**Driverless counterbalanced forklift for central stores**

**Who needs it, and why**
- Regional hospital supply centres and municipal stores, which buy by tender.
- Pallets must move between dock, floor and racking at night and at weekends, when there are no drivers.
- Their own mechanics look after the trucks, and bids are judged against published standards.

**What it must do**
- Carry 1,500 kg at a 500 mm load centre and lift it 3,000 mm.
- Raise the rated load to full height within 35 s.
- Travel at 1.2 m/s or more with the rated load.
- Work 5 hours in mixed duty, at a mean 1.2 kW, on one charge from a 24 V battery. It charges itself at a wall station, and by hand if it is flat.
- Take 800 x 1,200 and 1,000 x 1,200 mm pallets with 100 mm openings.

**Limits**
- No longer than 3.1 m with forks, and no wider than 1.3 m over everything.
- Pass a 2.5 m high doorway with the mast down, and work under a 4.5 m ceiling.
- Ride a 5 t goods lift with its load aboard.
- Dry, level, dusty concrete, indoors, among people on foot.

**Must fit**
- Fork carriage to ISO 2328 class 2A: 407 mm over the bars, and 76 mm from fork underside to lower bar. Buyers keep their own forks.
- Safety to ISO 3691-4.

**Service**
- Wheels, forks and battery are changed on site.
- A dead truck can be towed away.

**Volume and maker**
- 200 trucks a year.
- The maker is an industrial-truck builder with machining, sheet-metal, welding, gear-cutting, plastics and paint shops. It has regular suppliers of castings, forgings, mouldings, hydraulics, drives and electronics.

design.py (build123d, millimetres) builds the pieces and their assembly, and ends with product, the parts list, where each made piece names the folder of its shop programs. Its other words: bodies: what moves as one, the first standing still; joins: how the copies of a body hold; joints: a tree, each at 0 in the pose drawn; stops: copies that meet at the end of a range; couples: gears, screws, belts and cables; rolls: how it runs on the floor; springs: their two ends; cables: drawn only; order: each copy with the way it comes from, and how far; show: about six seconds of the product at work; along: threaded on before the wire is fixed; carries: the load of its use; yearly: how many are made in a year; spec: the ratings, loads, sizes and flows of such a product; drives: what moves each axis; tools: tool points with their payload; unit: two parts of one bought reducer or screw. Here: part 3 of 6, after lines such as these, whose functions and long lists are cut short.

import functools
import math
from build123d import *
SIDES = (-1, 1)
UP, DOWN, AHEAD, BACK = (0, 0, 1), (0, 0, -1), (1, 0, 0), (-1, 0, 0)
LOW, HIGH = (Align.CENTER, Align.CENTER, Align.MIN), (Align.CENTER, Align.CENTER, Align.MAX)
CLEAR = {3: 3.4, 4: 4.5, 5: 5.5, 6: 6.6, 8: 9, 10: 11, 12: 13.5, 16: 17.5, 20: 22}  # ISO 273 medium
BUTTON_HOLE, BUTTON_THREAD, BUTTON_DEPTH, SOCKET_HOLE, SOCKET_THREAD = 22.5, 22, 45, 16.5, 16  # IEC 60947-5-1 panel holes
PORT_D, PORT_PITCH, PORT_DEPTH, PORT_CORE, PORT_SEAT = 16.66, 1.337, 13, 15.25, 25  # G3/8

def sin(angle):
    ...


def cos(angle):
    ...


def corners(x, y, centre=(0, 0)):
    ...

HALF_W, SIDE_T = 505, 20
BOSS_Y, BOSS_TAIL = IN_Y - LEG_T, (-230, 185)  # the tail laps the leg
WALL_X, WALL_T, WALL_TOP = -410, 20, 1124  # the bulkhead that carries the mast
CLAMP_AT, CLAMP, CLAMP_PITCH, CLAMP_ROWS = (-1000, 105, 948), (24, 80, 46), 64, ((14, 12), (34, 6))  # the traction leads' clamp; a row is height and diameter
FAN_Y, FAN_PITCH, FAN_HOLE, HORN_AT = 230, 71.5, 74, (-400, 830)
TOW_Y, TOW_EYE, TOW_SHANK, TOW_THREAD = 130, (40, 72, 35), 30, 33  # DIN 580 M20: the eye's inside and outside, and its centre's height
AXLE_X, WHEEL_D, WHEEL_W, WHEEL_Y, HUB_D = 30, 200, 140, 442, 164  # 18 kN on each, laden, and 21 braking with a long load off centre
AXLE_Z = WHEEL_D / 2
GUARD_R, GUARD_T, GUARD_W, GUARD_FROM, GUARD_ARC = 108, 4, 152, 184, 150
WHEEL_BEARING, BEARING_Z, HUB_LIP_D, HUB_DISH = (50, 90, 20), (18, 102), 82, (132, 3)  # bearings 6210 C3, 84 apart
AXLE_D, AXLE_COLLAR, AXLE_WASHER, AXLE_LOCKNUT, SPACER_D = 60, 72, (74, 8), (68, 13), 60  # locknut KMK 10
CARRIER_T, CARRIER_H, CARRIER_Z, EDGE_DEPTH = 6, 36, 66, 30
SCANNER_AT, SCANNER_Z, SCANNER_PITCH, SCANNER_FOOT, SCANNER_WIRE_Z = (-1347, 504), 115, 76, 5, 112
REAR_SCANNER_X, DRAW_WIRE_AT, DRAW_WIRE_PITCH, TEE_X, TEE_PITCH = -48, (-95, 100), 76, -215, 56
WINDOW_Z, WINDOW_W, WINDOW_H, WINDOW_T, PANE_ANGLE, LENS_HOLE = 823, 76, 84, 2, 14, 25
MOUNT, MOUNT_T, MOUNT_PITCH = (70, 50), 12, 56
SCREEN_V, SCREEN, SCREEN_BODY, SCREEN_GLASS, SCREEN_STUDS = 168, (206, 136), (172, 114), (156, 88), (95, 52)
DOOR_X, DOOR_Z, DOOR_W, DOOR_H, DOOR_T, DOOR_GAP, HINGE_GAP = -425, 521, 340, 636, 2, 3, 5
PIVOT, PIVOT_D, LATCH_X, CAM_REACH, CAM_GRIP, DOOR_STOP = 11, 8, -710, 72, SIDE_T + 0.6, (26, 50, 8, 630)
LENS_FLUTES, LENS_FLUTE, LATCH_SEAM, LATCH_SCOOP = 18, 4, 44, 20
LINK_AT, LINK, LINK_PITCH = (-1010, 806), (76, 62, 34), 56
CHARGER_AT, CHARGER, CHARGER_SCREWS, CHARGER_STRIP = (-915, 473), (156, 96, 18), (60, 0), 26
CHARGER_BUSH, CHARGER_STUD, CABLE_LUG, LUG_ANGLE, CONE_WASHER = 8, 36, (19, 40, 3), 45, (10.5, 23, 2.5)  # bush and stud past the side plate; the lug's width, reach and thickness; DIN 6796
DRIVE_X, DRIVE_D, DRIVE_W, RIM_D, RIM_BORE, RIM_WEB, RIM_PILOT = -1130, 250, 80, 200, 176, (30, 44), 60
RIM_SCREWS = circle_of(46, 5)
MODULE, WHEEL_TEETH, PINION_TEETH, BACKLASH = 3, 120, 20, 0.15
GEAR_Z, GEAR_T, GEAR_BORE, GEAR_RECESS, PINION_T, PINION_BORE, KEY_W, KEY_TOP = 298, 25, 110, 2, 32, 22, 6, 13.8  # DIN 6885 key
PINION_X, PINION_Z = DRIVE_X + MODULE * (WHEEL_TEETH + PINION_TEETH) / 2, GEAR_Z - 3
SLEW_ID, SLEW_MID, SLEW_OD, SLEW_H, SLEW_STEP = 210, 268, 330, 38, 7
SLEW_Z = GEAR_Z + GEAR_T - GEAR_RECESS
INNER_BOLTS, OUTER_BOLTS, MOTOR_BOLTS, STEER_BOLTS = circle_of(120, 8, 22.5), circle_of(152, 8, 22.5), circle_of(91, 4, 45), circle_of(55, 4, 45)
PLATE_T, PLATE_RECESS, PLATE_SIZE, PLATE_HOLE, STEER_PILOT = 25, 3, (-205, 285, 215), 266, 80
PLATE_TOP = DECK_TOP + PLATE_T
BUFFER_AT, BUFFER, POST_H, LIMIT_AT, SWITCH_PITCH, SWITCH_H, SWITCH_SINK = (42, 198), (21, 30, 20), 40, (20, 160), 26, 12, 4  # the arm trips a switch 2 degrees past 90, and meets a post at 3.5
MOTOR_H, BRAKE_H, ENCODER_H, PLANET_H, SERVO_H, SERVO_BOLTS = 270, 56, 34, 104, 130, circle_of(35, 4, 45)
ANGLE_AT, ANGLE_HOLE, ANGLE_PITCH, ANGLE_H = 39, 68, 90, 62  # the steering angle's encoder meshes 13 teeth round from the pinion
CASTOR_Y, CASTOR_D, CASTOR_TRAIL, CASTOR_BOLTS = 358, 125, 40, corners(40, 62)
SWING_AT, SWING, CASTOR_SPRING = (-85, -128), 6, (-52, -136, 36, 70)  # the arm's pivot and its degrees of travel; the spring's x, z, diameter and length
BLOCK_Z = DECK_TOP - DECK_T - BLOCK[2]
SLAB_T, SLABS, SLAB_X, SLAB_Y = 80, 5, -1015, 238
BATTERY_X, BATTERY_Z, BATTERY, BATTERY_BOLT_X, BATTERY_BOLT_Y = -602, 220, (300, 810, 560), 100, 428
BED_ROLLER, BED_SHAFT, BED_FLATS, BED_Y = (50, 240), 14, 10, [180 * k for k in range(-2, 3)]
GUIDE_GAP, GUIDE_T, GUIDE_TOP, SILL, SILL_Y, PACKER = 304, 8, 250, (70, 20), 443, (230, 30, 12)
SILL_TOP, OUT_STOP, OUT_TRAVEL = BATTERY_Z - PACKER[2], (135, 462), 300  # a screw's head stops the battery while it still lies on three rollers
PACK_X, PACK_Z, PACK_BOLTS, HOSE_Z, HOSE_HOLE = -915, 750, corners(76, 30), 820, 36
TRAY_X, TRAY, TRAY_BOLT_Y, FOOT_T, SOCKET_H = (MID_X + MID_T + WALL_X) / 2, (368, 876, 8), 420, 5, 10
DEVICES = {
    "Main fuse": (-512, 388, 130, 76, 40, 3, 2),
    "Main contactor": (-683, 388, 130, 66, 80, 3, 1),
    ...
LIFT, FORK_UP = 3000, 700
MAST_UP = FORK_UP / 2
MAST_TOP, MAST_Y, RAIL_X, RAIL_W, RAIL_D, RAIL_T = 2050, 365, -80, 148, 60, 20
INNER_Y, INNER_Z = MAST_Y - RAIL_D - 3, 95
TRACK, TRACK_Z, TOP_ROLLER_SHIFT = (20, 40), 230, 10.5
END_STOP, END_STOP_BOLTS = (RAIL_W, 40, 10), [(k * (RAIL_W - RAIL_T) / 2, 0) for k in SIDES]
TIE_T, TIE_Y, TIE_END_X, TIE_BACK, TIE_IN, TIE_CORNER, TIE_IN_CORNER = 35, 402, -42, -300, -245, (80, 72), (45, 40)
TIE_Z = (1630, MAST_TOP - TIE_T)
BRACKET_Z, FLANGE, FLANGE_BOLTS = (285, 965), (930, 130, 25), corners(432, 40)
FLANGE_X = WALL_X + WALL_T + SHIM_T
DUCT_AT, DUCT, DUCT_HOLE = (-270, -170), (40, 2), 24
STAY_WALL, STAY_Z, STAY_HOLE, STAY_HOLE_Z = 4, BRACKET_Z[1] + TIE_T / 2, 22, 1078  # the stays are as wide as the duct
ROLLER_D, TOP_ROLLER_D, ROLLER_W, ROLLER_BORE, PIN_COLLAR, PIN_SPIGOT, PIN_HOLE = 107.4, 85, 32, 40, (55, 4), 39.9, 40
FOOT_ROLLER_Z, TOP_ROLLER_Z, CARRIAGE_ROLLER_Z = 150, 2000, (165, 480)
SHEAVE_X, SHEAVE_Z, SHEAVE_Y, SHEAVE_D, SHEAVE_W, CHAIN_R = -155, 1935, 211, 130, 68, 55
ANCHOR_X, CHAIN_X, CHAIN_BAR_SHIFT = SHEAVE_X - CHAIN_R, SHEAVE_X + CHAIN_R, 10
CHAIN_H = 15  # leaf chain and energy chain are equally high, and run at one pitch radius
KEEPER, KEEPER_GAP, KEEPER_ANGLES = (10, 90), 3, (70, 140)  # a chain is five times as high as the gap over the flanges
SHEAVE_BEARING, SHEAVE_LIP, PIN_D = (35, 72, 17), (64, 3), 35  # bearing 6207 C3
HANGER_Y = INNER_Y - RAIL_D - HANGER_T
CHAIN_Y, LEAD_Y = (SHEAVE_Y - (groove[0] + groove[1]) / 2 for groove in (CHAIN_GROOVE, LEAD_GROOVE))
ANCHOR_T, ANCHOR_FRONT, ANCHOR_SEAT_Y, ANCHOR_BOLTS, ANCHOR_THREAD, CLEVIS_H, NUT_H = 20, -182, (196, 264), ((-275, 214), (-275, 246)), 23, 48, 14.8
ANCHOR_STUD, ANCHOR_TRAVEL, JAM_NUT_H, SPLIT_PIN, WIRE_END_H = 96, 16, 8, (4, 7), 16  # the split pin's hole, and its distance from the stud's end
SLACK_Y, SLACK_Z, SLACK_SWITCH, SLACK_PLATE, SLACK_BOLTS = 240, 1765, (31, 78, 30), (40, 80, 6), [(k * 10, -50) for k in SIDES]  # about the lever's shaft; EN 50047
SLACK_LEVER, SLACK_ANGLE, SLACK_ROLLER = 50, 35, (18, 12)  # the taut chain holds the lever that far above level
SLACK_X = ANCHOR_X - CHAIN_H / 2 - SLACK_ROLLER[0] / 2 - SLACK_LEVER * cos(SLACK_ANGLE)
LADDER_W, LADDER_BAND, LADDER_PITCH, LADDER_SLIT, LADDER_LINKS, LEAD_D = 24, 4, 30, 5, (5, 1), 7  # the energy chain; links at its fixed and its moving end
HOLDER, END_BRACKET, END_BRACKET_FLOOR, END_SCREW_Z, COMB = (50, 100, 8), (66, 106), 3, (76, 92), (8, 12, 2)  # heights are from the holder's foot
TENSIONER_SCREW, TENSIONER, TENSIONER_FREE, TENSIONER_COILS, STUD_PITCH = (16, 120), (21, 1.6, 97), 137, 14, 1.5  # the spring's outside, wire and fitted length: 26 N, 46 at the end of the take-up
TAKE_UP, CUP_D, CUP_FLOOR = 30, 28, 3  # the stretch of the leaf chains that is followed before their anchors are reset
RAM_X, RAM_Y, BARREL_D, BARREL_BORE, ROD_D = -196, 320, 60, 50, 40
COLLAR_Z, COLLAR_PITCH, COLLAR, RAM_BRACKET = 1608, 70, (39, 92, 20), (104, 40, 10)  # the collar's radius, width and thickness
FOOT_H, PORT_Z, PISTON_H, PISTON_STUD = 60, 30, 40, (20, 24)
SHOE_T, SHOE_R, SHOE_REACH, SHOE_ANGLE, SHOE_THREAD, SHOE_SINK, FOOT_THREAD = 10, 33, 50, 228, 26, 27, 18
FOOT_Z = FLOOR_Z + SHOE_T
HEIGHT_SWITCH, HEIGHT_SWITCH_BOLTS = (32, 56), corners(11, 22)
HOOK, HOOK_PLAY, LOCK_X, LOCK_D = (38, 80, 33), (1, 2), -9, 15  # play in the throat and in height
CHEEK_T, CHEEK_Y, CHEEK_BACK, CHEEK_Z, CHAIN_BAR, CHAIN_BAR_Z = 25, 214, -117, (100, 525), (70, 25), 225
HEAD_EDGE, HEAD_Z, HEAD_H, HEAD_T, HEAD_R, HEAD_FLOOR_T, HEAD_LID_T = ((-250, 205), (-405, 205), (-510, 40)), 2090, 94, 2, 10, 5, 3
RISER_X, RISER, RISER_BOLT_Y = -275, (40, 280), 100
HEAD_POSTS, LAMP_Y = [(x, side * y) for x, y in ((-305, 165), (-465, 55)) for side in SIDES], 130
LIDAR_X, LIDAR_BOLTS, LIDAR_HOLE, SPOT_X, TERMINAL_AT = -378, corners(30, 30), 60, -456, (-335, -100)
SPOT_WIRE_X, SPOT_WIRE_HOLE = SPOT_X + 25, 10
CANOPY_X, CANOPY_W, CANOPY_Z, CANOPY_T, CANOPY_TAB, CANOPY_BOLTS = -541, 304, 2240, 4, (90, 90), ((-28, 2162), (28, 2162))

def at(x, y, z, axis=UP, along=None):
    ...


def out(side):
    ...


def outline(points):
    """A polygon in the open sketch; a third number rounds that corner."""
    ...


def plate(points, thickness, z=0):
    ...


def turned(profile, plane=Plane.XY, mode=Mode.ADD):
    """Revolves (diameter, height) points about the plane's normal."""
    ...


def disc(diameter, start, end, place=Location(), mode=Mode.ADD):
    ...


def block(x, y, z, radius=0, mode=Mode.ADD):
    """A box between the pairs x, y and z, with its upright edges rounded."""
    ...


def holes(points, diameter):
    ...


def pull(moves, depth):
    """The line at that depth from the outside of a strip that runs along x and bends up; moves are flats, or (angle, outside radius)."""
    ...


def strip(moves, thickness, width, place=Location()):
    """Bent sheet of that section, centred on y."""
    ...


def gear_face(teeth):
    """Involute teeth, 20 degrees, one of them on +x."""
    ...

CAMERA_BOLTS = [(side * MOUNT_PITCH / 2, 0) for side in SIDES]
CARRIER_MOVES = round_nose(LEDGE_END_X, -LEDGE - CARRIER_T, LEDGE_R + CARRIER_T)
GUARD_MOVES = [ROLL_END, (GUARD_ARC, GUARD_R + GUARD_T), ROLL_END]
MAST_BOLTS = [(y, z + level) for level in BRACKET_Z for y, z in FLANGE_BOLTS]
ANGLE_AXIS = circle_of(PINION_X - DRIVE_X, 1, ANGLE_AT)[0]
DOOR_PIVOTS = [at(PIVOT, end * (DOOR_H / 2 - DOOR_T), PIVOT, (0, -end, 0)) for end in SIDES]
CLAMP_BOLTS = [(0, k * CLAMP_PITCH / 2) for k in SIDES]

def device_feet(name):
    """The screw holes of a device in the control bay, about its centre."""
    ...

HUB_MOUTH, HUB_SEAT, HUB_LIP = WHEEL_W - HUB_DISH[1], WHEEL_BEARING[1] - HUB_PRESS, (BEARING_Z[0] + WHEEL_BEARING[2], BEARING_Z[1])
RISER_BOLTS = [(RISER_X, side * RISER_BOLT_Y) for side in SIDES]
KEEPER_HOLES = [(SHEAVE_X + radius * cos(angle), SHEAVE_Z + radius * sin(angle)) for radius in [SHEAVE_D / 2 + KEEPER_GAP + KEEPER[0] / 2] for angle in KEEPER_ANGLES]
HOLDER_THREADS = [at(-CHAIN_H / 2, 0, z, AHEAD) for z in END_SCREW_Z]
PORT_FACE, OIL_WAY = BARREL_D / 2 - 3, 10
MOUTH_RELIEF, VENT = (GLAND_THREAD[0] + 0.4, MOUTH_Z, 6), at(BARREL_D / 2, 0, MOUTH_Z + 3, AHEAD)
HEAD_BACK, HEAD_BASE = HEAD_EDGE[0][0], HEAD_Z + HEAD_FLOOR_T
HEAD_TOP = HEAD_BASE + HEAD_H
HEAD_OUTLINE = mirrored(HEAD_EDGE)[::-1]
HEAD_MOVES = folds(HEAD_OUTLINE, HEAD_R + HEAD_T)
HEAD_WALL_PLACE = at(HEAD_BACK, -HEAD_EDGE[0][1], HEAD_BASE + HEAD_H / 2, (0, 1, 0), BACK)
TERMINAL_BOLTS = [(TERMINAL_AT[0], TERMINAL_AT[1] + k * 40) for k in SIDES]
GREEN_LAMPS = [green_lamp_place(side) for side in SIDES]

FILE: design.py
LAMP_HOLES = [HEAD_WALL_PLACE.inverse() * place for place in GREEN_LAMPS]
RISER_H = HEAD_Z - MAST_TOP
RISER_HOLES = [(0, side * RISER_BOLT_Y) for side in SIDES]


def head_plan(thickness):
    plate([(x, y) if x == HEAD_BACK else (x, y, HEAD_R + HEAD_T) for x, y in HEAD_OUTLINE], thickness)


@functools.cache
def make_head_floor():
    with BuildPart() as piece:
        head_plan(HEAD_FLOOR_T)
        holes([DUCT_AT], DUCT_HOLE)
        holes([*RISER_BOLTS, (SPOT_X, 0)], CLEAR[8])
        holes([(SPOT_WIRE_X, 0)], SPOT_WIRE_HOLE)
        holes([(LIDAR_X + x, y) for x, y in LIDAR_BOLTS], CLEAR[5])
        holes(HEAD_POSTS, 5)
        holes(TERMINAL_BOLTS, 4)
    return piece.part


@functools.cache
def make_head_wall():
    with BuildPart() as piece:
        strip(HEAD_MOVES, HEAD_T, HEAD_H)
        with Locations(*LAMP_HOLES):
            Hole(BUTTON_HOLE / 2, 2 * HEAD_T)
    return piece.part


@functools.cache
def make_head_back():
    with BuildPart() as piece:
        block((HEAD_T - HEAD_EDGE[0][1], HEAD_EDGE[0][1] - HEAD_T), (HEAD_BASE, HEAD_TOP), (0, HEAD_FLOOR_T))
        holes(CANOPY_BOLTS, 5)
    return piece.part


@functools.cache
def make_head_lid():
    with BuildPart() as piece:
        head_plan(HEAD_LID_T)
        holes([(LIDAR_X, 0)], LIDAR_HOLE)
        holes(HEAD_POSTS, CLEAR[5])
    return piece.part


@functools.cache
def make_head_riser():
    with BuildPart() as piece:
        Box(*RISER, RISER_H, align=LOW)
        holes(RISER_HOLES, CLEAR[8])
    return piece.part


CANOPY_L = HEAD_BACK - CANOPY_X - CANOPY_T
CANOPY_FOLD = [(90, 2 * CANOPY_T), CANOPY_TAB[1] - 2 * CANOPY_T]
CANOPY_PLACE = at(CANOPY_X, 0, CANOPY_Z, DOWN, AHEAD)
CANOPY_OUTLINE = [(x, side * y, 5) for side in SIDES for x, y in [(0, CANOPY_W / 2), (CANOPY_L - 6, CANOPY_W / 2)][::-side]]


@functools.cache
def make_canopy():
    """Shades the lidar; drawn top down."""
    with BuildPart() as piece:
        plate(CANOPY_OUTLINE, CANOPY_T)
        strip([10, *CANOPY_FOLD], CANOPY_T, CANOPY_TAB[0], Pos(CANOPY_L - 10, 0, 0))
        with Locations(*[at(CANOPY_L + CANOPY_T, y, CANOPY_Z - z, AHEAD) for y, z in CANOPY_BOLTS]):
            Hole(CLEAR[5] / 2, 2 * CANOPY_T)
    return piece.part


# ---------------------------------------------------------------- standard parts

SOCKET_HEAD = {3: (5.5, 2.5), 4: (7, 3), 5: (8.5, 4), 6: (10, 5), 8: (13, 6), 10: (16, 8), 12: (18, 10), 16: (24, 14)}  # head, key
HEXAGON = {4: (7, 3.2), 5: (8, 4.7), 8: (13, 6.8), 10: (16, 8.4), 12: (18, 10.8), 16: (24, NUT_H), 20: (30, 18)}  # across flats, nut height


def hexagon(flats, start, end, mode=Mode.ADD):
    with BuildSketch(Plane.XY.offset(start)) as section:
        RegularPolygon(flats / 2, 6, major_radius=False)
    extrude(section.sketch, amount=end - start, mode=mode)


@functools.cache
def make_screw(standard, size, length):
    head, key = SOCKET_HEAD[size]
    shank = [(0, -length), (size - 1, -length), (size, 0.5 - length)]
    with BuildPart() as piece:
        if standard == "ISO4762":
            turned([*shank, (size, 0), (head, 0), (head, 0.9 * size), (head - 0.2 * size, size), (0, size)])
            hexagon(key, 0.45 * size, size, Mode.SUBTRACT)
        elif standard == "ISO7380":
            turned([*shank, (size, 0), (1.9 * size, 0), (1.9 * size, 0.08 * size), (1.5 * size, 0.36 * size), (0.8 * size, 0.55 * size), (0, 0.55 * size)])
            hexagon(0.6 * size, 0.1 * size, size, Mode.SUBTRACT)
        elif standard == "ISO10642":
            turned([*shank, (size, -0.62 * size), (2.24 * size, 0), (0, 0)])
            hexagon(size * 2 / 3, -0.44 * size, 0, Mode.SUBTRACT)
        else:
            turned([*shank, (size, 0), (0, 0)])
            hexagon(HEXAGON[size][0], 0, 0.625 * size)
    return piece.part


@functools.cache
def make_nut(size, flats=None, height=None, collar=0):
    flats, height = (flats, height) if flats else HEXAGON[size]
    with BuildPart() as piece:
        hexagon(flats, 0, height)
        disc(flats - 0.5, 0, height + collar)
        holes([(0, 0)], size)
    return piece.part


@functools.cache
def make_ring(bore, outside, width):
    """A washer, collar or seal."""
    with BuildPart() as piece:
        turned([(bore, 0), (outside, 0), (outside, width), (bore, width)])
    return piece.part


@functools.cache
def make_circlip(bore, outside, width):
    with BuildPart() as piece:
        turned([(bore, 0), (outside, 0), (outside, width), (bore, width)])
        block((0, outside), (-3, 3), (0, width), mode=Mode.SUBTRACT)
    return piece.part


def race(diameter, start, end):
    middle = (start + end) / 2
    return [(diameter, start), (diameter, middle - 3), (diameter + 4, middle), (diameter, middle + 3), (diameter, end)]


@functools.cache
def make_inner_ring(bore, outside, width):
    with BuildPart() as piece:
        turned([(bore, width), (bore, 0), *race(bore + 13, 0, width)])
    return piece.part


@functools.cache
def make_outer_ring(bore, outside, width):
    with BuildPart() as piece:
        turned([(outside - 2, width), (outside, width - 1), (outside, 1), (outside - 2, 0), *race(bore + 13.1, 0, width)])
    return piece.part


ROD_LENGTH = SLABS * SLAB_T + 90


@functools.cache
def make_tie_rod():
    with BuildPart() as piece:
        disc(20, -ROD_LENGTH, 0)
    return piece.part


@functools.cache
def make_hex_spacer(size, flats, height, stud):
    with BuildPart() as piece:
        hexagon(flats, 0, height)
        disc(size, -stud, 0)
        disc(size, height - 2 * size - 1, height, mode=Mode.SUBTRACT)
    return piece.part

PIVOT_SCREW = (PIVOT_D, DOOR_T + DOOR_GAP + 0.3)
SHOULDER_SCREW = {8: (6, 10, 13, 5.5, 4), 10: (8, 13, 16, 7, 5), 16: (12, 18, 24, 11, 8)}  # ISO 7379: the thread and its length, the head and its height, the key


@functools.cache
def make_shoulder_screw(shoulder, length):
    size, tip, head, height, key = SHOULDER_SCREW[shoulder]
    with BuildPart() as piece:
        turned([(0, -length - tip), (size, -length - tip), (size, -length), (shoulder, -length), (shoulder, 0), (head, 0), (head, height), (0, height)])
        hexagon(key, 0.45 * height, height, Mode.SUBTRACT)
    return piece.part


@functools.cache
def make_eye_bolt():
    inside, outside, centre = TOW_EYE
    with BuildPart() as piece:
        turned([(0, -TOW_SHANK), (20, -TOW_SHANK), (20, 0), (inside, 0), (inside, 6), (24, 13), (0, 13)])
        with Locations(at(0, 0, centre, out(1))):
            Torus((outside + inside) / 4, (outside - inside) / 4 - 1)
    return piece.part


PIN_HOLE_PLACE = at(0, 0, SPLIT_PIN[1] - ANCHOR_STUD, AHEAD, UP)


@functools.cache
def make_chain_anchor():
    with BuildPart() as piece:
        block((-11, 11), (-16, 16), (0, CLEVIS_H), 3)
        block((-12, 12), (-10.5, 10.5), (CLEVIS_H - 24, CLEVIS_H), mode=Mode.SUBTRACT)
        disc(5.9, -17, 17, at(0, 0, CLEVIS_H - 10, (0, 1, 0)))
        disc(16, -ANCHOR_STUD, 0)
        holes([PIN_HOLE_PLACE], SPLIT_PIN[0])
    return piece.part


@functools.cache
def make_split_pin():
    """With its legs opened"""
    shank = SPLIT_PIN[0] - 0.3
    with BuildPart() as piece:
        disc(shank, -9, 9.5)
        with Locations(at(0, 0, 11.5, out(1))):
            Torus(shank - 1, 0.9)
        for side in SIDES:
            disc(shank / 2, 0, 9, Location((side * 0.8, 0, -8.4), (0, 180 - side * 30, 0)))
    return piece.part


COMB_X, COMB_Z = -LEAD_D / 2 - COMB[2], END_BRACKET[0] - COMB[1]


@functools.cache
def make_ladder(links):
    """The end of an energy chain: an open bracket with a tongue for the lead's tie, and the links that stay straight at every height.
    The outer crossbars are split, so a lead is pressed in from the side with its plugs on."""
    (start, end), back, half, inner = END_BRACKET, -CHAIN_H / 2, LADDER_W / 2, LADDER_W / 2 - LADDER_BAND
    top = end + links * LADDER_PITCH
    with BuildPart() as piece:
        block((back, -back), (-half, half), (start, top))
        block((back + END_BRACKET_FLOOR, -back), (-inner, inner), (start, end), mode=Mode.SUBTRACT)
        with Locations(*[(0, 0, end + k * LADDER_PITCH) for k in range(links)]):
            Box(CHAIN_H, 2 * inner, LADDER_PITCH - 10, align=LOW, mode=Mode.SUBTRACT)
        block((back + 2, -back - 2), (-inner, inner), (end, top), mode=Mode.SUBTRACT)
        block((0, -back), (-LADDER_SLIT / 2, LADDER_SLIT / 2), (end, top), mode=Mode.SUBTRACT)
        block((COMB_X, -LEAD_D / 2), (-COMB[0] / 2, COMB[0] / 2), (COMB_Z, start + 3))
        block((COMB_X, -LEAD_D / 2), (-COMB[1] / 2, COMB[1] / 2), (COMB_Z, COMB_Z + 3))
        with Locations(*[place * Pos(0, 0, END_BRACKET_FLOOR) for place in HOLDER_THREADS]):
            CounterSinkHole(CLEAR[3] / 2, 3.36, END_BRACKET_FLOOR, 90)
    return piece.part


@functools.cache
def make_cable_tie():
    """Draws the lead onto the bracket's tongue"""
    half, front = COMB[0] / 2, LEAD_D / 2
    with BuildPart() as piece:
        with BuildSketch(Plane.XY.offset(COMB_Z + 3)):
            outline([(COMB_X - 1, -half - 1, 1), (front + 1, -half - 1, front + 1), (front + 1, half + 1, front + 1), (COMB_X - 1, half + 1, 1)])
            with Locations((COMB_X + 3, half + 2)):
                Rectangle(5, 4)
            with BuildSketch(mode=Mode.SUBTRACT):
                outline([(COMB_X, -half), (front, -half, front), (front, half, front), (COMB_X, half)])
        extrude(amount=3.6)
    return piece.part


@functools.cache
def make_tensioner_spring():
    outside, wire, length = TENSIONER
    return make_ring(outside - 2 * wire, outside, length)


CUP_H, CUP_BORE = TENSIONER[2] - TAKE_UP, TENSIONER[0] + 1
CUP_INSIDE = [(CUP_BORE + 1, CUP_H), (CUP_BORE, CUP_H - 0.5), (CUP_BORE, 0), (CLEAR[16], 0)]


@functools.cache
def make_tensioner_cup():
    """Seats the spring; its rim ends the take-up"""
    with BuildPart() as piece:
        turned([(CLEAR[16], -CUP_FLOOR), (CUP_D, -CUP_FLOOR), (CUP_D, CUP_H), *CUP_INSIDE])
    return piece.part


@functools.cache
def make_breather():
    """A sintered plug, flush with the barrel."""
    with BuildPart() as piece:
        disc(5, -3, 0)
        hexagon(2.5, -1.5, 0, Mode.SUBTRACT)
    return piece.part


@functools.cache
def make_wire_end():
    with BuildPart() as piece:
        turned([(0, -8), (5, -8), (5, 0), (5, WIRE_END_H), (0, WIRE_END_H)])
        hexagon(8, 0, 6)
    return piece.part


@functools.cache
def make_bearing_nut(size, outside, height):
    with BuildPart() as piece:
        turned([(size, 0), (SPACER_D, 0), (outside, 2), (outside, height), (size, height)])
        with PolarLocations(outside / 2, 4):
            Box(5, 6, height, align=LOW, mode=Mode.SUBTRACT)
    return piece.part


@functools.cache
def make_fork_lock():
    """A sprung pin; its lever, stood upright, keeps it out of the notch, so that both hands can slide the fork."""
    with BuildPart() as piece:
        turned([(0, -HOOK[2] - 8), (LOCK_D - 2, -HOOK[2] - 8), (LOCK_D, -HOOK[2] - 7), (LOCK_D, 0), (0, 0)])
        block((-7, 7), (-10, 10), (0, 14), 2)
        block((-7, 7), (0, 50), (8, 14), 2)
    return piece.part


# ---------------------------------------------------------------- bought drives

HUB_Y = RIM_WEB[1] - DRIVE_W / 2
CASE_Z, INPUT_D, INPUT_Z, MOTOR_SHAFT = 256, 44, 262, 24


def keyed(diameter, start, end, key, mode=Mode.ADD):
    """A shaft end with its parallel key, or the bore that takes them."""
    disc(diameter, start, end, mode=mode)
    block((0, key[1]), (-key[0] / 2, key[0] / 2), (start, end), mode=mode)


def journal(play):
    """The gearbox's output shaft, along its axis from the hub."""
    return [(0, 20), (50 + play, 20), (50 + play, 80 - play), (84 + play, 80 - play), (110 + play, 95 - play), (110 + play, 105 + play), (0, 105 + play)]


def sleeve(play):
    return [(0, INPUT_Z - play), (INPUT_D + 16 + play, INPUT_Z - play), (INPUT_D + 16 + play, INPUT_Z + 20 + play), (INPUT_D + play, INPUT_Z + 20 + play), (INPUT_D + play, GEAR_Z + 10), (0, GEAR_Z + 10)]


def layshaft(play):
    """Its helical wheel meets the input, its bevel pinion the output's crown wheel."""
    return [(0, 156 - play), (24 + play, 156 - play), (31 + play, 160), (31 + play, 180 + play), (22 + play, 180 + play), (22 + play, INPUT_Z + 2 - play), (75 + play, INPUT_Z + 2 - play),
            (75 + play, INPUT_Z + 18 + play), (0, INPUT_Z + 18 + play)]


LAY_Y = 68
OUTPUT_PLANE = Plane((0, HUB_Y, DRIVE_D / 2), z_dir=(0, 1, 0), x_dir=AHEAD)


@functools.cache
def make_gearbox_case():
    with BuildPart() as piece:
        turned([(0, CASE_Z), (250, CASE_Z), (270, CASE_Z + 10), (270, GEAR_Z), (GEAR_BORE - 0.04, GEAR_Z), (GEAR_BORE - 0.04, GEAR_Z + 6), (0, GEAR_Z + 6)])
        turned([(0, 22), (110, 22), (156, 46), (156, 118), (120, 134), (0, 134)], OUTPUT_PLANE)
        block((-56, 56), (50, 122), (DRIVE_D / 2, CASE_Z + 10), 20)
        turned(journal(0.1), OUTPUT_PLANE, Mode.SUBTRACT)
        turned(sleeve(0.1), mode=Mode.SUBTRACT)
        turned(layshaft(0.1), Plane((0, LAY_Y, 0)), Mode.SUBTRACT)
        with Locations(*[(x, y, GEAR_Z) for x, y in INNER_BOLTS]):
            Hole(5, 28)
    return piece.part


@functools.cache
def make_gearbox_output():
    with BuildPart() as piece:
        turned([(0, -12), (RIM_PILOT - 0.04, -12), (RIM_PILOT - 0.04, 0), (124, 0), (124, 20), *journal(0)[1:]])
        with Locations(*RIM_SCREWS):
            Cylinder(6, 20, align=LOW, mode=Mode.SUBTRACT)
    return piece.part


@functools.cache
def make_gearbox_layshaft():
    with BuildPart() as piece:
        turned(layshaft(0))
    return piece.part


@functools.cache
def make_gearbox_input():
    with BuildPart() as piece:
        turned(sleeve(0))
        keyed(MOTOR_SHAFT, INPUT_Z + 10, GEAR_Z + 10, (8, 15.3), Mode.SUBTRACT)
    return piece.part


def armature(play):
    return [(0, -8), (30 + play, -8), (30 + play, 55 - play), (100 + play * 6, 55 - play), (100 + play * 6, MOTOR_H - 55 + play), (20 + play, MOTOR_H - 55 + play), (20 + play, MOTOR_H + 2 - play),
            (96 + play, MOTOR_H + 2 - play), (96 + play, MOTOR_H + 10 + play), (12 + play, MOTOR_H + 10 + play), (12 + play, MOTOR_H + BRAKE_H + 20 + play), (0, MOTOR_H + BRAKE_H + 20 + play)]


MOTOR_PLUG = (-104, 0, MOTOR_H - 20)


@functools.cache
def make_traction_motor():
    with BuildPart() as piece:
        turned([(0, -6), (GEAR_BORE - 0.04, -6), (GEAR_BORE - 0.04, 0), (200, 0), (200, 15), (156, 15), (156, MOTOR_H - 8), (146, MOTOR_H), (0, MOTOR_H)])
        with Locations(*[Location((0, 0, 70), (0, 0, angle)) * Pos(80, 0, 0) for angle in range(0, 360, 18) if angle % 90 not in (36, 54)]):
            Box(14, 4, MOTOR_H - 110, align=LOW)
        block((-128, -70), (-42, 42), (MOTOR_H - 90, MOTOR_PLUG[2]), 8)
        turned(armature(0.1), mode=Mode.SUBTRACT)
        holes(MOTOR_BOLTS, CLEAR[8])
    return piece.part


@functools.cache
def make_traction_rotor():
    with BuildPart() as piece:
        turned(armature(0))
        keyed(MOTOR_SHAFT - 0.02, INPUT_Z + 12 - SLEW_Z, -8, (7.98, 15))
    return piece.part


@functools.cache
def make_traction_brake():
    with BuildPart() as piece:
        turned([(0, MOTOR_H), (128, MOTOR_H), (128, MOTOR_H + BRAKE_H - 4), (120, MOTOR_H + BRAKE_H), (0, MOTOR_H + BRAKE_H)])
        turned(armature(0.2), mode=Mode.SUBTRACT)
        block((62, 68), (-8, 8), (MOTOR_H + 10, MOTOR_H + BRAKE_H + 40))  # the hand release, for towing
        disc(18, MOTOR_H + BRAKE_H + 30, MOTOR_H + BRAKE_H + 60, Pos(65, 0, 0))
    return piece.part


@functools.cache
def make_traction_encoder():
    with BuildPart() as piece:
        disc(58, MOTOR_H + BRAKE_H, MOTOR_H + BRAKE_H + ENCODER_H)
        turned(armature(0.2), mode=Mode.SUBTRACT)
    return piece.part


@functools.cache
def make_slewing_inner():
    with BuildPart() as piece:
        ridge = race(SLEW_MID - 0.06, SLEW_STEP, SLEW_H)
        turned([(SLEW_ID, SLEW_H), (SLEW_ID, 0), (ridge[0][0], 0), *ridge[1:]])
        holes(INNER_BOLTS, CLEAR[10])
    return piece.part


@functools.cache
def make_slewing_outer():
    with BuildPart() as piece:
        top = SLEW_STEP + SLEW_H
        turned([(SLEW_OD - 0.06, top), (SLEW_OD - 0.06, SLEW_STEP), *race(SLEW_MID + 0.04, SLEW_STEP, SLEW_H)[:-1], (SLEW_MID + 0.04, top)])
        with Locations(*[(x, y, top) for x, y in OUTER_BOLTS]):
            Hole(5, 24)
    return piece.part


PINION_TOP = PINION_Z + PINION_T - PLATE_TOP


def carrier(play):
    return [(0, PINION_TOP), (30 + play, PINION_TOP), (30 + play, 10 - play), (66 + play, 10 - play), (66 + play, 50 + play), (0, 50 + play)]


def sun(play):
    return [(0, 50.1 - play), (18 + play, 50.1 - play), (18 + play, 66 - play), (36 + play, 66 - play), (36 + play, 80 + play), (28 + play, 80 + play), (28 + play, PLANET_H - 4 + 50 * play), (0, PLANET_H - 4 + 50 * play)]


@functools.cache
def make_planetary_case():
    with BuildPart() as piece:
        turned([(0, -52), (STEER_PILOT - 8, -52), (STEER_PILOT - 0.04, -48), (STEER_PILOT - 0.04, 0), (128, 0), (128, 12), (90, 12), (90, PLANET_H), (0, PLANET_H)])
        turned(carrier(0.1), mode=Mode.SUBTRACT)
        turned(sun(0.1), mode=Mode.SUBTRACT)
        disc(50, PLANET_H - 3.5, PLANET_H, mode=Mode.SUBTRACT)
        holes(STEER_BOLTS, CLEAR[8])
        with Locations(*[(x, y, PLANET_H) for x, y in SERVO_BOLTS]):
            Hole(2.5, 14)
    return piece.part


@functools.cache
def make_planetary_output():
    with BuildPart() as piece:
        turned(carrier(0))
        keyed(PINION_BORE - 0.02, PINION_TOP - PINION_T + 1, PINION_TOP, (KEY_W - 0.02, KEY_TOP - 0.3))
        disc(8, PINION_TOP - PINION_T, PINION_TOP - 10, mode=Mode.SUBTRACT)
    return piece.part


@functools.cache
def make_planetary_input():
    with BuildPart() as piece:
        turned(sun(0))
        keyed(14, PLANET_H - 32, PLANET_H, (5, 9.3), Mode.SUBTRACT)
    return piece.part


def magnets(play):
    return [(0, -4), (16 + play, -4), (16 + play, 24 - play), (34 + 6 * play, 24 - play), (34 + 6 * play, 90 + play), (10 + play, 90 + play), (10 + play, SERVO_H - 12 + play), (0, SERVO_H - 12 + play)]


@functools.cache
def make_steering_motor():
    with BuildPart() as piece:
        block((-30, 30), (-30, 30), (0, SERVO_H), 4)
        disc(49.96, -3, 0)
        with Locations(*[(1.1 * x, 1.1 * y, 8) for x, y in SERVO_BOLTS]):
            Box(15, 15, SERVO_H, align=LOW, mode=Mode.SUBTRACT)
        turned(magnets(0.1), mode=Mode.SUBTRACT)
        holes(SERVO_BOLTS, CLEAR[5])
        disc(22, SERVO_H, SERVO_H + 12)
    return piece.part


@functools.cache
def make_steering_rotor():
    with BuildPart() as piece:
        turned(magnets(0))
        keyed(13.98, -30, -4, (4.98, 9))
    return piece.part


@functools.cache
def make_switch():
    with BuildPart() as piece:
        block((-10, 10), (-19, 19), (0, SWITCH_H), 2)
        with Locations(*[(0, k * SWITCH_PITCH / 2, SWITCH_H) for k in SIDES]):
            CounterBoreHole(CLEAR[4] / 2, 4, SWITCH_SINK)
    return piece.part


@functools.cache
def make_height_switch():
    with BuildPart() as piece:
        block(*[(-size / 2, size / 2) for size in HEIGHT_SWITCH], (0, SWITCH_H), 2)
        holes(HEIGHT_SWITCH_BOLTS, 4)
    return piece.part


SLACK_FOOT = 13 - SLACK_SWITCH[1]


@functools.cache
def make_slack_switch():
    width, length, height = SLACK_SWITCH
    with BuildPart() as piece:
        block((-width / 2, width / 2), (SLACK_FOOT, SLACK_FOOT + length), (0, height), 3)
        disc(7, height, height + 8)
        with Locations(*SLACK_BOLTS):
            Cylinder(2, 12, align=LOW, mode=Mode.SUBTRACT)
    return piece.part


@functools.cache
def make_slack_lever():
    start, chain = SLACK_SWITCH[2] + 2, SLACK_Y - CHAIN_Y
    with BuildPart() as piece:
        with BuildSketch(Plane.XY.offset(start)):
            SlotCenterPoint((SLACK_LEVER / 2, 0), (0, 0), 13)
        extrude(amount=5)
        holes([(0, 0)], 7)
        disc(6, start, chain, Pos(SLACK_LEVER, 0, 0))
        disc(SLACK_ROLLER[0], chain - SLACK_ROLLER[1] / 2, chain + SLACK_ROLLER[1] / 2, Pos(SLACK_LEVER, 0, 0))
    return piece.part


def encoder_shaft(play):
    return [(0, 0), (12 + play, 0), (12 + play, 20 - play), (36 + play, 20 - play), (36 + play, 30 + play), (0, 30 + play)]


@functools.cache
def make_angle_encoder():
    with BuildPart() as piece:
        with BuildSketch():
            SlotCenterToCenter(ANGLE_PITCH, 20, rotation=90)
            Circle(ANGLE_HOLE / 2 + 4)
        extrude(amount=8)
        turned([(0, -5), (ANGLE_HOLE - 2.5, -5), (ANGLE_HOLE - 0.5, -4), (ANGLE_HOLE - 0.5, 0), (58, 0), (58, ANGLE_H), (0, ANGLE_H)])
        turned(encoder_shaft(0.1), mode=Mode.SUBTRACT)
        disc(12.1, -5, 0, mode=Mode.SUBTRACT)
        holes([(0, k * ANGLE_PITCH / 2) for k in SIDES], CLEAR[6])
    return piece.part


@functools.cache
def make_angle_pinion():
    low = GEAR_Z + 5 - PLATE_TOP
    with BuildPart() as piece:
        extrude(Pos(0, 0, low) * gear_face(PINION_TEETH), amount=15, dir=UP)
        disc(12, low, 0)
        turned(encoder_shaft(0))
    return piece.part


def kingpin(play):
    return [(0, -34 - play), (60 + play, -34 - play), (60 + play, -26 + play), (30 + play, -26 + play), (30 + play, -20), (0, -20)]


CASTOR_AXLE = Plane((CASTOR_TRAIL, 0, CASTOR_D / 2 - BLOCK_Z), z_dir=(0, 1, 0), x_dir=AHEAD)


@functools.cache
def make_castor_plate():
    with BuildPart() as piece:
        block((-55, 55), (-77, 77), (-10, 0), 10)
        disc(96, -20, -10)
        turned(kingpin(0))
        holes(CASTOR_BOLTS, CLEAR[10])
    return piece.part


SWING_PIVOT = at(SWING_AT[0], 0, SWING_AT[1], (0, -1, 0), CASTOR_AXLE.origin - Vector(SWING_AT[0], 0, SWING_AT[1]))
SWING_PIN, SPRING_SEAT = (10, 40), Pos(CASTOR_SPRING[0], 0, CASTOR_SPRING[1])  # the stop pin's diameter, and its distance from the pivot


@functools.cache
def make_castor_fork():
    """The nut over the spring sets the preload; the holes round the arm's stop pins end its travel."""
    x, z, _, length = CASTOR_SPRING
    with BuildPart() as piece:
        disc(96, -42, -20.1)
        block((-90, 24), (-41, 41), (-50, -42))
        for y in (-35, 41):
            with BuildSketch(Plane.XZ.offset(-y)):
                outline([(-90, -50), (24, -50), (-28, -100), (-28, -152, 10), (-100, -144, 12), (-100, -80)])
            extrude(amount=6)
        with BuildSketch(Plane.XY.offset(z + length)):
            with Locations((x, 0)):
                RegularPolygon(18, 6, major_radius=False)
        extrude(amount=10)
        disc(16, z + length, -50, Pos(x, 0, 0))
        disc(12, -41, 41, SWING_PIVOT)
        disc(SWING_PIN[0] + 4 * SWING_PIN[1] * sin(SWING / 4) + 0.04, -42, 42, SWING_PIVOT * Rot(0, 0, SWING / 2) * Pos(SWING_PIN[1], 0, 0), Mode.SUBTRACT)
        turned(kingpin(0.1), mode=Mode.SUBTRACT)
    return piece.part


@functools.cache
def make_castor_arm():
    x, z, diameter, _ = CASTOR_SPRING
    reach = (CASTOR_AXLE.origin - SWING_PIVOT.position).length
    with BuildPart() as piece:
        for y in (-34.8, 26):
            with BuildSketch(Plane(SWING_PIVOT).offset(y)):
                with Locations((reach / 2, 0)):
                    SlotCenterToCenter(reach, 30)
            extrude(amount=8.8)
        block((x - diameter / 2, x + diameter / 2 + 2), (-26, 26), (z - 8, z))
        disc(20, -34, 34, CASTOR_AXLE.location)
        for ends in ((-41, -30), (30, 41)):
            disc(SWING_PIN[0], *ends, SWING_PIVOT * Pos(SWING_PIN[1], 0, 0))
        disc(12.1, -36, 36, SWING_PIVOT, Mode.SUBTRACT)
    return piece.part


@functools.cache
def make_castor_wheel():
    with BuildPart() as piece:
        turned([(20.1, -25.8), (40, -25.8), (40, -22), (CASTOR_D - 6, -22), (CASTOR_D, -18), (CASTOR_D, 18), (CASTOR_D - 6, 22), (40, 22), (40, 25.8), (20.1, 25.8)])
    return piece.part


MANIFOLD = (64, 50, 140)
PUMP_PLUG, VALVE_PLUG, HOLD_PLUG = (0, 200, HOSE_Z - PACK_Z + 85), (0, 10, MANIFOLD[2] + 62), (-40, -26, MANIFOLD[2] + 62)
GAUGE_AT, GAUGE_THREAD, GAUGE_H = (40, -26, MANIFOLD[2]), (13.16, 12), 56  # G1/4


@functools.cache
def make_power_pack():
    """Manifold with check, relief, holding, lowering and manual lowering valves; the motor on one side, a tank of 10 L for the rams' 5.9 on the other."""
    x, y, z = MANIFOLD
    axis = HOSE_Z - PACK_Z
    with BuildPart() as piece:
        block((-x, x), (-y, y), (0, z))
        block((-x - 24, x + 24), (-y + 6, y - 6), (0, 12), 6)
        holes(PACK_BOLTS, CLEAR[8])
        for plug in (VALVE_PLUG, HOLD_PLUG):
            disc(38, z, plug[2], Pos(*plug[:2], 0))
        disc(GAUGE_THREAD[0], -GAUGE_THREAD[1] - 3, 0, Pos(*GAUGE_AT), Mode.SUBTRACT)
        disc(24, 0, 34, at(-x, 0, 100, BACK))
        disc(20, 0, 24, at(-x, 0, 55, BACK))
        disc(22, 0, 18, at(x, 0, axis, AHEAD))
        turned([(0, 0), (124, 0), (124, 225), (112, 250), (0, 250)], Plane((0, y, axis), z_dir=(0, 1, 0)))
        block((-28, 28), (PUMP_PLUG[1] - 35, PUMP_PLUG[1] + 35), (axis, PUMP_PLUG[2]), 6)
        disc(120, 0, 40, at(0, -y, axis, (0, -1, 0)))
        block((-85, 85), (-360, -y - 34), (-68, 158), 22)
        disc(46, 158, 182, Pos(0, -310, 0))
    return piece.part


@functools.cache
def make_pressure_transmitter():
    with BuildPart() as piece:
        disc(GAUGE_THREAD[0], -GAUGE_THREAD[1], 0)
        hexagon(22, 0, 10)
        turned([(0, 10), (21, 10), (21, GAUGE_H - 12), (12, GAUGE_H - 12), (12, GAUGE_H), (0, GAUGE_H)])
    return piece.part


VALVE_L = 42


@functools.cache
def make_burst_valve():
    with BuildPart() as piece:
        disc(PORT_D, 2 - PORT_DEPTH, 0)
        hexagon(21, 0, VALVE_L - 14)
        disc(16, 0, VALVE_L)
        holes([(0, 0)], 8)
    return piece.part


TEE = (18, 22, 50)


@functools.cache
def make_tee():
    with BuildPart() as piece:
        block((-TEE[0], TEE[0]), (-TEE[1], TEE[1]), (0, TEE[2]))
        block((-36, 36), (-14, 14), (0, 8), 4)
        holes([(k * TEE_PITCH / 2, 0) for k in SIDES], CLEAR[5])
        disc(18, -TEE[1] - 14, TEE[1] + 14, at(0, 0, SHOE_T + PORT_Z, (0, 1, 0)))
        disc(18, TEE[2], TEE[2] + 14)
    return piece.part


# ---------------------------------------------------------------- bought electrics

BATTERY_PLUGS = [(x, 360, BATTERY[2] + 24) for x in (-70, 110, 70)]
BATTERY_BOLTS = corners(BATTERY_BOLT_X, BATTERY_BOLT_Y)


@functools.cache
def make_battery():
    """With a pull handle at each end, a lug for each out-stop, and behind the near door a socket for a charger's plug"""
    x, y = BATTERY[0] / 2, BATTERY[1] / 2
    with BuildPart() as piece:
        block((-x + 3, x - 3), (-y + 3, y - 3), (0, BATTERY[2]), 8)
        block((-x, x), (-y, y), (BATTERY[2] - 30, BATTERY[2]), 10)
        block((-x + 3, x - 3), (-y - 40, y + 40), (0, 8), 8)
        holes(BATTERY_BOLTS, CLEAR[8])
        for side in SIDES:
            block((-70, 70), sorted((side * (y - 3), side * (y + 45))), (380, 394), 2)
            block((-56, 56), sorted((side * (y - 3), side * (y + 31))), (380, 394), mode=Mode.SUBTRACT)
            lug = side * (OUT_STOP[1] - OUT_TRAVEL - 8)
            block((side * OUT_STOP[0] - 8, side * OUT_STOP[0] + 8), sorted((lug, lug - side * 30)), (-10, 0))
        block((-28, 28), (-y - 30, -y + 3), (450, 480), 3)
        for plug in BATTERY_PLUGS:
            block((plug[0] - 16, plug[0] + 16), (plug[1] - 18, plug[1] + 18), (BATTERY[2], plug[2]), 4)
    return piece.part


@functools.cache
def make_bed_shaft():
    with BuildPart() as piece:
        disc(BED_SHAFT, -GUIDE_GAP / 2 - GUIDE_T, GUIDE_GAP / 2 + GUIDE_T)
        with Locations(*[(0, a * (BED_FLATS / 2 + 2), b * (GUIDE_GAP / 2 + GUIDE_T - 0.3)) for a in SIDES for b in SIDES]):
            Box(BED_SHAFT, 4, 2 * GUIDE_T, mode=Mode.SUBTRACT)
        for end in SIDES:
            disc(BED_SHAFT + 8, *sorted((end * (BED_ROLLER[1] / 2 + 0.2), end * (BED_ROLLER[1] / 2 + 3))))
    return piece.part


@functools.cache
def make_bed_roller():
    with BuildPart() as piece:
        disc(BED_ROLLER[0], -BED_ROLLER[1] / 2, BED_ROLLER[1] / 2)
        holes([(0, 0)], BED_SHAFT + 0.1)
    return piece.part


def device_sockets(name):
    length, width, _, along, rows = DEVICES[name][2:]
    return [((i - (along - 1) / 2) * (length - 36) / along, (j - (rows - 1) / 2) * (width - 8) / rows) for j in range(rows) for i in range(along)]


@functools.cache
def make_device(name):
    """A unit of the control bay, with its foot and keyed sockets"""
    length, width, height = DEVICES[name][2:5]
    with BuildPart() as piece:
        block((-length / 2, length / 2), (-width / 2, width / 2), (0, FOOT_T), 4)
        block((14 - length / 2, length / 2 - 14), (-width / 2, width / 2), (0, height), 6)
        with Locations(*[(x, y, height) for x, y in device_sockets(name)]):
            Box(20, 24, SOCKET_H, align=LOW)
        holes(device_feet(name), CLEAR[5])
    return piece.part


SENSOR_H = 30


@functools.cache
def make_carriage_device(width, lens):
    with BuildPart() as piece:
        block((-64, 64), (-14, 14), (0, 4), 4)
        block((-width / 2, width / 2), (-17, 17), (0, SENSOR_H), 6)
        holes([(k * 58, 0) for k in SIDES], CLEAR[5])
        if lens:
            disc(lens, SENSOR_H, SENSOR_H + 2)
    return piece.part


@functools.cache
def make_nose_camera():
    with BuildPart() as piece:
        block((-34, 34), (-16, 16), (0, 4), 4)
        block((-21, 21), (-16, 16), (0, 36), 4)
        disc(LENS_HOLE - 3, -MOUNT_T, 0)
        holes(CAMERA_BOLTS, CLEAR[4])
    return piece.part


@functools.cache
def make_tip_sensor():
    with BuildPart() as piece:
        block((-18, 18), (-6, 6), (0, 10), 2)
        holes([(k * 12, 0) for k in SIDES], CLEAR[3])
    return piece.part


@functools.cache
def make_scanner():
    with BuildPart() as piece:
        block((-29, 29), (-29, 29), (0, 42), 12)
        turned([(0, 42), (56, 42), (44, 58), (44, SCANNER_Z - 22), (62, SCANNER_Z - 20), (62, SCANNER_Z - 4), (0, SCANNER_Z - 4)])
        block((-6, 6), (-SCANNER_PITCH / 2 - 6, SCANNER_PITCH / 2 + 6), (0, SCANNER_FOOT), 5)
        holes([(0, k * SCANNER_PITCH / 2) for k in SIDES], CLEAR[5])
    return piece.part


@functools.cache
def make_scanner_cap():
    with BuildPart() as piece:
        turned([(0, SCANNER_Z - 4), (62, SCANNER_Z - 4), (62, SCANNER_Z - 1), (60, SCANNER_Z), (0, SCANNER_Z)])
    return piece.part


@functools.cache
def make_lidar():
    with BuildPart() as piece:
        block((-38, 38), (-38, 38), (0, HEAD_H - 4), 6)
        turned([(0, 0), (LIDAR_HOLE - 4, 0), (LIDAR_HOLE - 4, HEAD_H + 38), (LIDAR_HOLE - 10, HEAD_H + 43), (0, HEAD_H + 43)])
        with Locations(*LIDAR_BOLTS):
            Hole(2.5, 12)
    return piece.part


DRAW_WIRE_H = 96


@functools.cache
def make_draw_wire():
    with BuildPart() as piece:
        block((-46, 46), (-20, 20), (0, 8), 4)
        block((-31, 31), (-24, 24), (0, DRAW_WIRE_H - 14), 6)
        disc(46, 0, 60, at(0, 0, 44, (0, -1, 0)))
        disc(12, 0, DRAW_WIRE_H)
        holes([(k * DRAW_WIRE_PITCH / 2, 0) for k in SIDES], CLEAR[5])
    return piece.part


HEADS = {
    "stop": [(30, 0), (30, 10), (20, 12), (20, 22), (40, 24), (40, 30), (30, 36), (0, 38)],
    "button": [(38, 0), (38, 4), (32, 9), (0, 10)],
    "selector": [(34, 0), (34, 9), (28, 12), (0, 12)],
    "key": [(46, 0), (46, 4), (34, 10), (30, 22), (0, 22)],
    "socket": [(26, 0), (26, 5), (22, 8), (0, 8)],
    "lamp": [(50, 0), (50, 8), (46, 20), (34, 30), (18, 35), (0, 36)],
    "lamp base": [(58, 0), (58, 8), (52, 12), (0, 12)],
}


@functools.cache
def make_fitting(head, thread=BUTTON_THREAD, grip=None):
    """A panel fitting; grip is the half width and height of its toggle or key."""
    with BuildPart() as piece:
        turned([(0, -BUTTON_DEPTH), (thread - 3, -BUTTON_DEPTH), (thread - 3, -30), (thread, -30), (thread, 0), *HEADS[head]])
        if grip:
            block((-grip[0], grip[0]), (-3, 3), (2, grip[1]), 2)
    return piece.part


@functools.cache
def make_amber_lens():
    with BuildPart() as piece:
        turned([(0, 12), (48, 12), (46, 44), (38, 56), (22, 62), (0, 64)])
        with Locations((0, 0, 14)), PolarLocations(23 + LENS_FLUTE / 4, LENS_FLUTES):
            Cylinder(LENS_FLUTE / 2, 40, align=LOW, mode=Mode.SUBTRACT)
    return piece.part


@functools.cache
def make_screen():
    with BuildPart() as piece:
        block(*[(-size / 2, size / 2) for size in SCREEN], (0, 6), 5)
        block(*[(-size / 2, size / 2) for size in SCREEN_BODY], (-32, 0), 3)
        block(*[(-size / 2, size / 2) for size in SCREEN_GLASS], (4, 6), mode=Mode.SUBTRACT)
        with Locations(*corners(*SCREEN_STUDS)):
            Cylinder(2, 10, align=HIGH)
    return piece.part


@functools.cache
def make_screen_glass():
    with BuildPart() as piece:
        block(*[(-size / 2, size / 2) for size in SCREEN_GLASS], (4, 5.5))
    return piece.part


SPOT_AIM = Plane((-4, 0, -48), z_dir=(-cos(32), 0, -sin(32)), x_dir=(0, 1, 0))


@functools.cache
def make_spot():
    with BuildPart() as piece:
        turned([(0, -30), (40, -30), (58, -10), (58, 26), (0, 26)], SPOT_AIM)
        block((-11, 11), (-33, 33), (-4, 0))
        for side in SIDES:
            block((-11, 11), sorted((side * 27, side * 33)), (-58, 0))
        disc(8, 0, 16)
    return piece.part


@functools.cache
def make_spot_lens():
    with BuildPart() as piece:
        turned([(0, 26), (50, 26), (42, 32), (24, 36), (0, 37)], SPOT_AIM)
    return piece.part


@functools.cache
def make_terminal_block():
    with BuildPart() as piece:
        block((-10, 10), (-46, 46), (0, 4), 2)
        block((-14, 14), (-33, 33), (0, 22), 2)
        holes([(0, k * 40) for k in SIDES], CLEAR[4])
    return piece.part


@functools.cache
def make_data_link():
    with BuildPart() as piece:
        block(*[(-size / 2, size / 2) for size in LINK[:2]], (0, LINK[2]), 5)
        with Locations(*[(k * LINK_PITCH / 2, 0, LINK[2]) for k in SIDES]):
            CounterBoreHole(CLEAR[5] / 2, 5, LINK[2] - 10)
    return piece.part


@functools.cache
def make_charging_plate():
    with BuildPart() as piece:
        block(*[(-size / 2, size / 2) for size in CHARGER[:2]], (0, CHARGER[2]), 4)
        holes([(k * CHARGER_SCREWS[0], 0) for k in SIDES], CLEAR[6])
        for k in SIDES:
            disc(20, -SIDE_T - CHARGER_BUSH, 0, Pos(0, k * CHARGER_STRIP, 0))
        holes([(0, k * CHARGER_STRIP) for k in SIDES], 10)
    return piece.part


@functools.cache
def make_charging_strip():
    with BuildPart() as piece:
        block((-66, 66), (-14, 14), (CHARGER[2], CHARGER[2] + 5), 6)
        disc(10, -SIDE_T - CHARGER_STUD, CHARGER[2])
    return piece.part


@functools.cache
def make_cable_lug():
    """Clamped between two nuts under a conical washer, so that no plastic lies in the joint"""
    width, reach, thickness = CABLE_LUG
    with BuildPart() as piece:
        with BuildSketch():
            SlotCenterPoint((width / 4, 0), (0, 0), width)
        extrude(amount=thickness)
        disc(10, 16, reach, at(0, 0, 5, AHEAD))
        holes([(0, 0)], CONE_WASHER[0])
    return piece.part


@functools.cache
def make_fan():
    with BuildPart() as piece:
        block((-40, 40), (-40, 40), (0, 25), 4)
        turned([(32, 0), (76, 0), (76, 25), (32, 25)], mode=Mode.SUBTRACT)
        with Locations(*[Location((0, 0, 12), (0, 0, angle)) * Location((27, 0, 0), (55, 0, 0)) for angle in range(0, 360, 60)]):
            Box(24, 1.5, 20)
        holes(corners(FAN_PITCH / 2, FAN_PITCH / 2), CLEAR[4])
    return piece.part


@functools.cache
def make_horn():
    with BuildPart() as piece:
        block((-12, 12), (-56, 56), (0, 4), 5)
        turned([(0, 0), (80, 0), (80, 34), (64, 44), (0, 44)])
        holes([(0, k * 48) for k in SIDES], CLEAR[5])
    return piece.part


@functools.cache
def make_grommet(hole, bore, wall):
    with BuildPart() as piece:
        turned([(bore, -3), (hole - 1, -3), (hole + 1.6, 0), (hole, 0), (hole, wall), (hole + 5, wall), (hole + 5, wall + 3), (bore, wall + 3)])
    return piece.part

@functools.cache
def make_edge_grommet(length, height, radius, wall):
    """Lines an opening for the harness"""
    with BuildPart() as piece:
        for grow, start, end, mode in ((0, 0, wall, Mode.ADD), (8, -3, 0, Mode.ADD), (8, wall, wall + 3, Mode.ADD), (-6, -3, wall + 3, Mode.SUBTRACT)):
            with BuildSketch(Plane.XY.offset(start)):
                if 2 * radius < height:
                    RectangleRounded(length + grow, height + grow, radius + grow / 2)
                else:
                    SlotOverall(length + grow, height + grow)
            extrude(amount=end - start, mode=mode)
    return piece.part


CLAMP_WAYS = [(16 * k, z, diameter) for z, diameter in CLAMP_ROWS for k in (-1, 0, 1)]


@functools.cache
def make_cable_clamp():
    with BuildPart() as piece:
        Box(*CLAMP, align=LOW)
        holes(CLAMP_BOLTS, CLEAR[6])
        for y, z, diameter in CLAMP_WAYS:
            holes([at(0, y, z, AHEAD)], diameter)
    return piece.part


@functools.cache
def make_latch_housing():
    with BuildPart() as piece:
        block((-15, 15), (-70, 70), (0, 4), 12)
        disc(BUTTON_THREAD, 0.2 - CAM_GRIP, 0)
        holes([(0, 0)], 14.1)
    return piece.part


@functools.cache
def make_latch_handle():
    with BuildPart() as piece:
        block((-10, 10), (-62, 62), (4.1, 11), 8)
        block((-10, 10), (LATCH_SEAM, LATCH_SEAM + 1), (10, 11), mode=Mode.SUBTRACT)
        with Locations(at(0, -LATCH_SEAM, 8 + LATCH_SCOOP, AHEAD)):  # the thumb's hollow
            Cylinder(LATCH_SCOOP, 20, mode=Mode.SUBTRACT)
        disc(14, -CAM_GRIP, 5)
        block((-4, 4), (-4, 4), (-CAM_GRIP - 3.8, -CAM_GRIP))
        disc(5, -CAM_GRIP - 4, 10 - CAM_GRIP, mode=Mode.SUBTRACT)
    return piece.part


@functools.cache
def make_latch_cam():
    with BuildPart() as piece:
        block((-12, CAM_REACH), (-11, 11), (0, 4), 8)
        block((-4.1, 4.1), (-4.1, 4.1), (0, 4), mode=Mode.SUBTRACT)
    return piece.part


@functools.cache
def make_contact_edge():
    """A hollow rubber profile with a switching strip, drawn in the carrier's frame."""
    path = Wire(pull(CARRIER_MOVES, 0))
    with BuildPart() as piece:
        with BuildSketch(Plane.YZ):
            outline([(-20, 0), (-20, -12, 6), (-14, -EDGE_DEPTH, 9), (10, -EDGE_DEPTH, 9), (14, -10, 4), (CARRIER_H / 2, -5), (CARRIER_H / 2, 0)])
        sweep(path=path)
    return piece.part


# ---------------------------------------------------------------- where the copies sit

RAISED, LIFTED = Pos(0, 0, MAST_UP), Pos(0, 0, FORK_UP)
STEER = Pos(DRIVE_X, 0, 0)
DRIVE_WHEEL = at(DRIVE_X, -DRIVE_W / 2, DRIVE_D / 2, (0, 1, 0), AHEAD)
PLANET, SERVO = Pos(PINION_X, 0, PLATE_TOP), Pos(PINION_X, 0, PLATE_TOP + PLANET_H)
IN_MESH = Rot(0, 0, 180 / PINION_TEETH)
ANGLE_ENCODER = STEER * Location((*ANGLE_AXIS, PLATE_TOP), (0, 0, ANGLE_AT))
PACK = Pos(PACK_X, 0, PACK_Z)
CASTORS = [Pos(DRIVE_X, side * CASTOR_Y, BLOCK_Z) for side in SIDES]
AXLES = [at(AXLE_X, side * BOSS_Y, AXLE_Z, out(side)) for side in SIDES]
WHEELS = [at(AXLE_X, side * WHEEL_Y, AXLE_Z, out(side), AHEAD) for side in SIDES]
WHEEL_BEARINGS = [wheel * Pos(0, 0, z) for wheel in WHEELS for z in BEARING_Z]
HUB_CAPS = [wheel * Pos(0, 0, HUB_MOUTH) for wheel in WHEELS]
GUARDS = [at(AXLE_X, side * (BOSS_Y + GUARD_W / 2), AXLE_Z, (-cos(GUARD_FROM), 0, -sin(GUARD_FROM)), (sin(GUARD_FROM), 0, -cos(GUARD_FROM))) * Pos(-GUARD_MOVES[0], 0, -GUARD_R - GUARD_T) for side in SIDES]
DOORS = [at(DOOR_X, side * HALF_W, DOOR_Z, out(-side), BACK) for side in SIDES]
LATCHES = [at(LATCH_X, side * HALF_W, DOOR_Z, out(side), BACK) for side in SIDES]
DOOR_PINS = [door * pivot * Pos(0, 0, 0.3) for door in DOORS for pivot in DOOR_PIVOTS]
ROLLERS = [at(RAIL_X + TOP_ROLLER_SHIFT, side * (MAST_Y - RAIL_T), TOP_ROLLER_Z, out(-side)) for side in SIDES]
ROLLERS += [at(RAIL_X, side * INNER_Y, FOOT_ROLLER_Z + MAST_UP, out(side)) for side in SIDES]
ROLLERS += [at(RAIL_X, side * (CHEEK_Y + CHEEK_T), z + FORK_UP, out(side)) for z in CARRIAGE_ROLLER_Z for side in SIDES]
ROLLER_SEATS = [place * Pos(0, 0, PIN_COLLAR[1]) for place in ROLLERS]
SHEAVE_PINS = [at(SHEAVE_X, side * HANGER_Y, SHEAVE_Z + MAST_UP, out(-side)) for side in SIDES]
SHEAVES = [at(SHEAVE_X, side * SHEAVE_Y, SHEAVE_Z + MAST_UP, out(-side)) for side in SIDES]
SHEAVE_BEARINGS = [sheave * Pos(0, 0, SHEAVE_LIP[1] + k * SHEAVE_BEARING[2]) for sheave in SHEAVES for k in range(2)]
KEEPERS = [at(x, side * (HANGER_Y - KEEPER[1]), z + MAST_UP, out(-side)) for side in SIDES for x, z in KEEPER_HOLES]
STAYS = [at(DUCT_AT[0], -side * DUCT_AT[1], STAY_Z, UP, out(-side)) for side in SIDES]
MAST_SHIMS = [at(WALL_X + WALL_T, side * FLANGE_BOLTS[-1][0], z, AHEAD, UP) for z in BRACKET_Z for side in SIDES]
FLANGE_WASHERS = [at(FLANGE_X + FLANGE[2], y, z, AHEAD) for y, z in MAST_BOLTS]
RAM_BRACKETS = [at(TIE_IN - RAM_BRACKET[2], side * RAM_Y, COLLAR_Z, AHEAD, out(1)) for side in SIDES]
SLACK_SWITCHES = [at(SLACK_X, side * SLACK_Y, SLACK_Z, out(-side), (side, 0, 0)) for side in SIDES]
RAMS = [Location((RAM_X, side * RAM_Y, 0), (0, 0, -90 * side)) for side in SIDES]
PORTS = [ram * at(PORT_FACE, 0, FOOT_Z + PORT_Z, AHEAD) for ram in RAMS]
BREATHERS = [ram * Pos(0, 0, FOOT_Z) * VENT for ram in RAMS]
END_STOPS = [RAISED * Pos(RAIL_X, side * (INNER_Y - RAIL_D + END_STOP[1] / 2), MAST_TOP) for side in SIDES]
ANCHOR_RISE = NUT_H + ANCHOR_TRAVEL
ANCHOR_SEATS = [((ANCHOR_X, side * CHAIN_Y), TIE_Z[0] - ANCHOR_T, TIE_Z[0]) for side in SIDES]
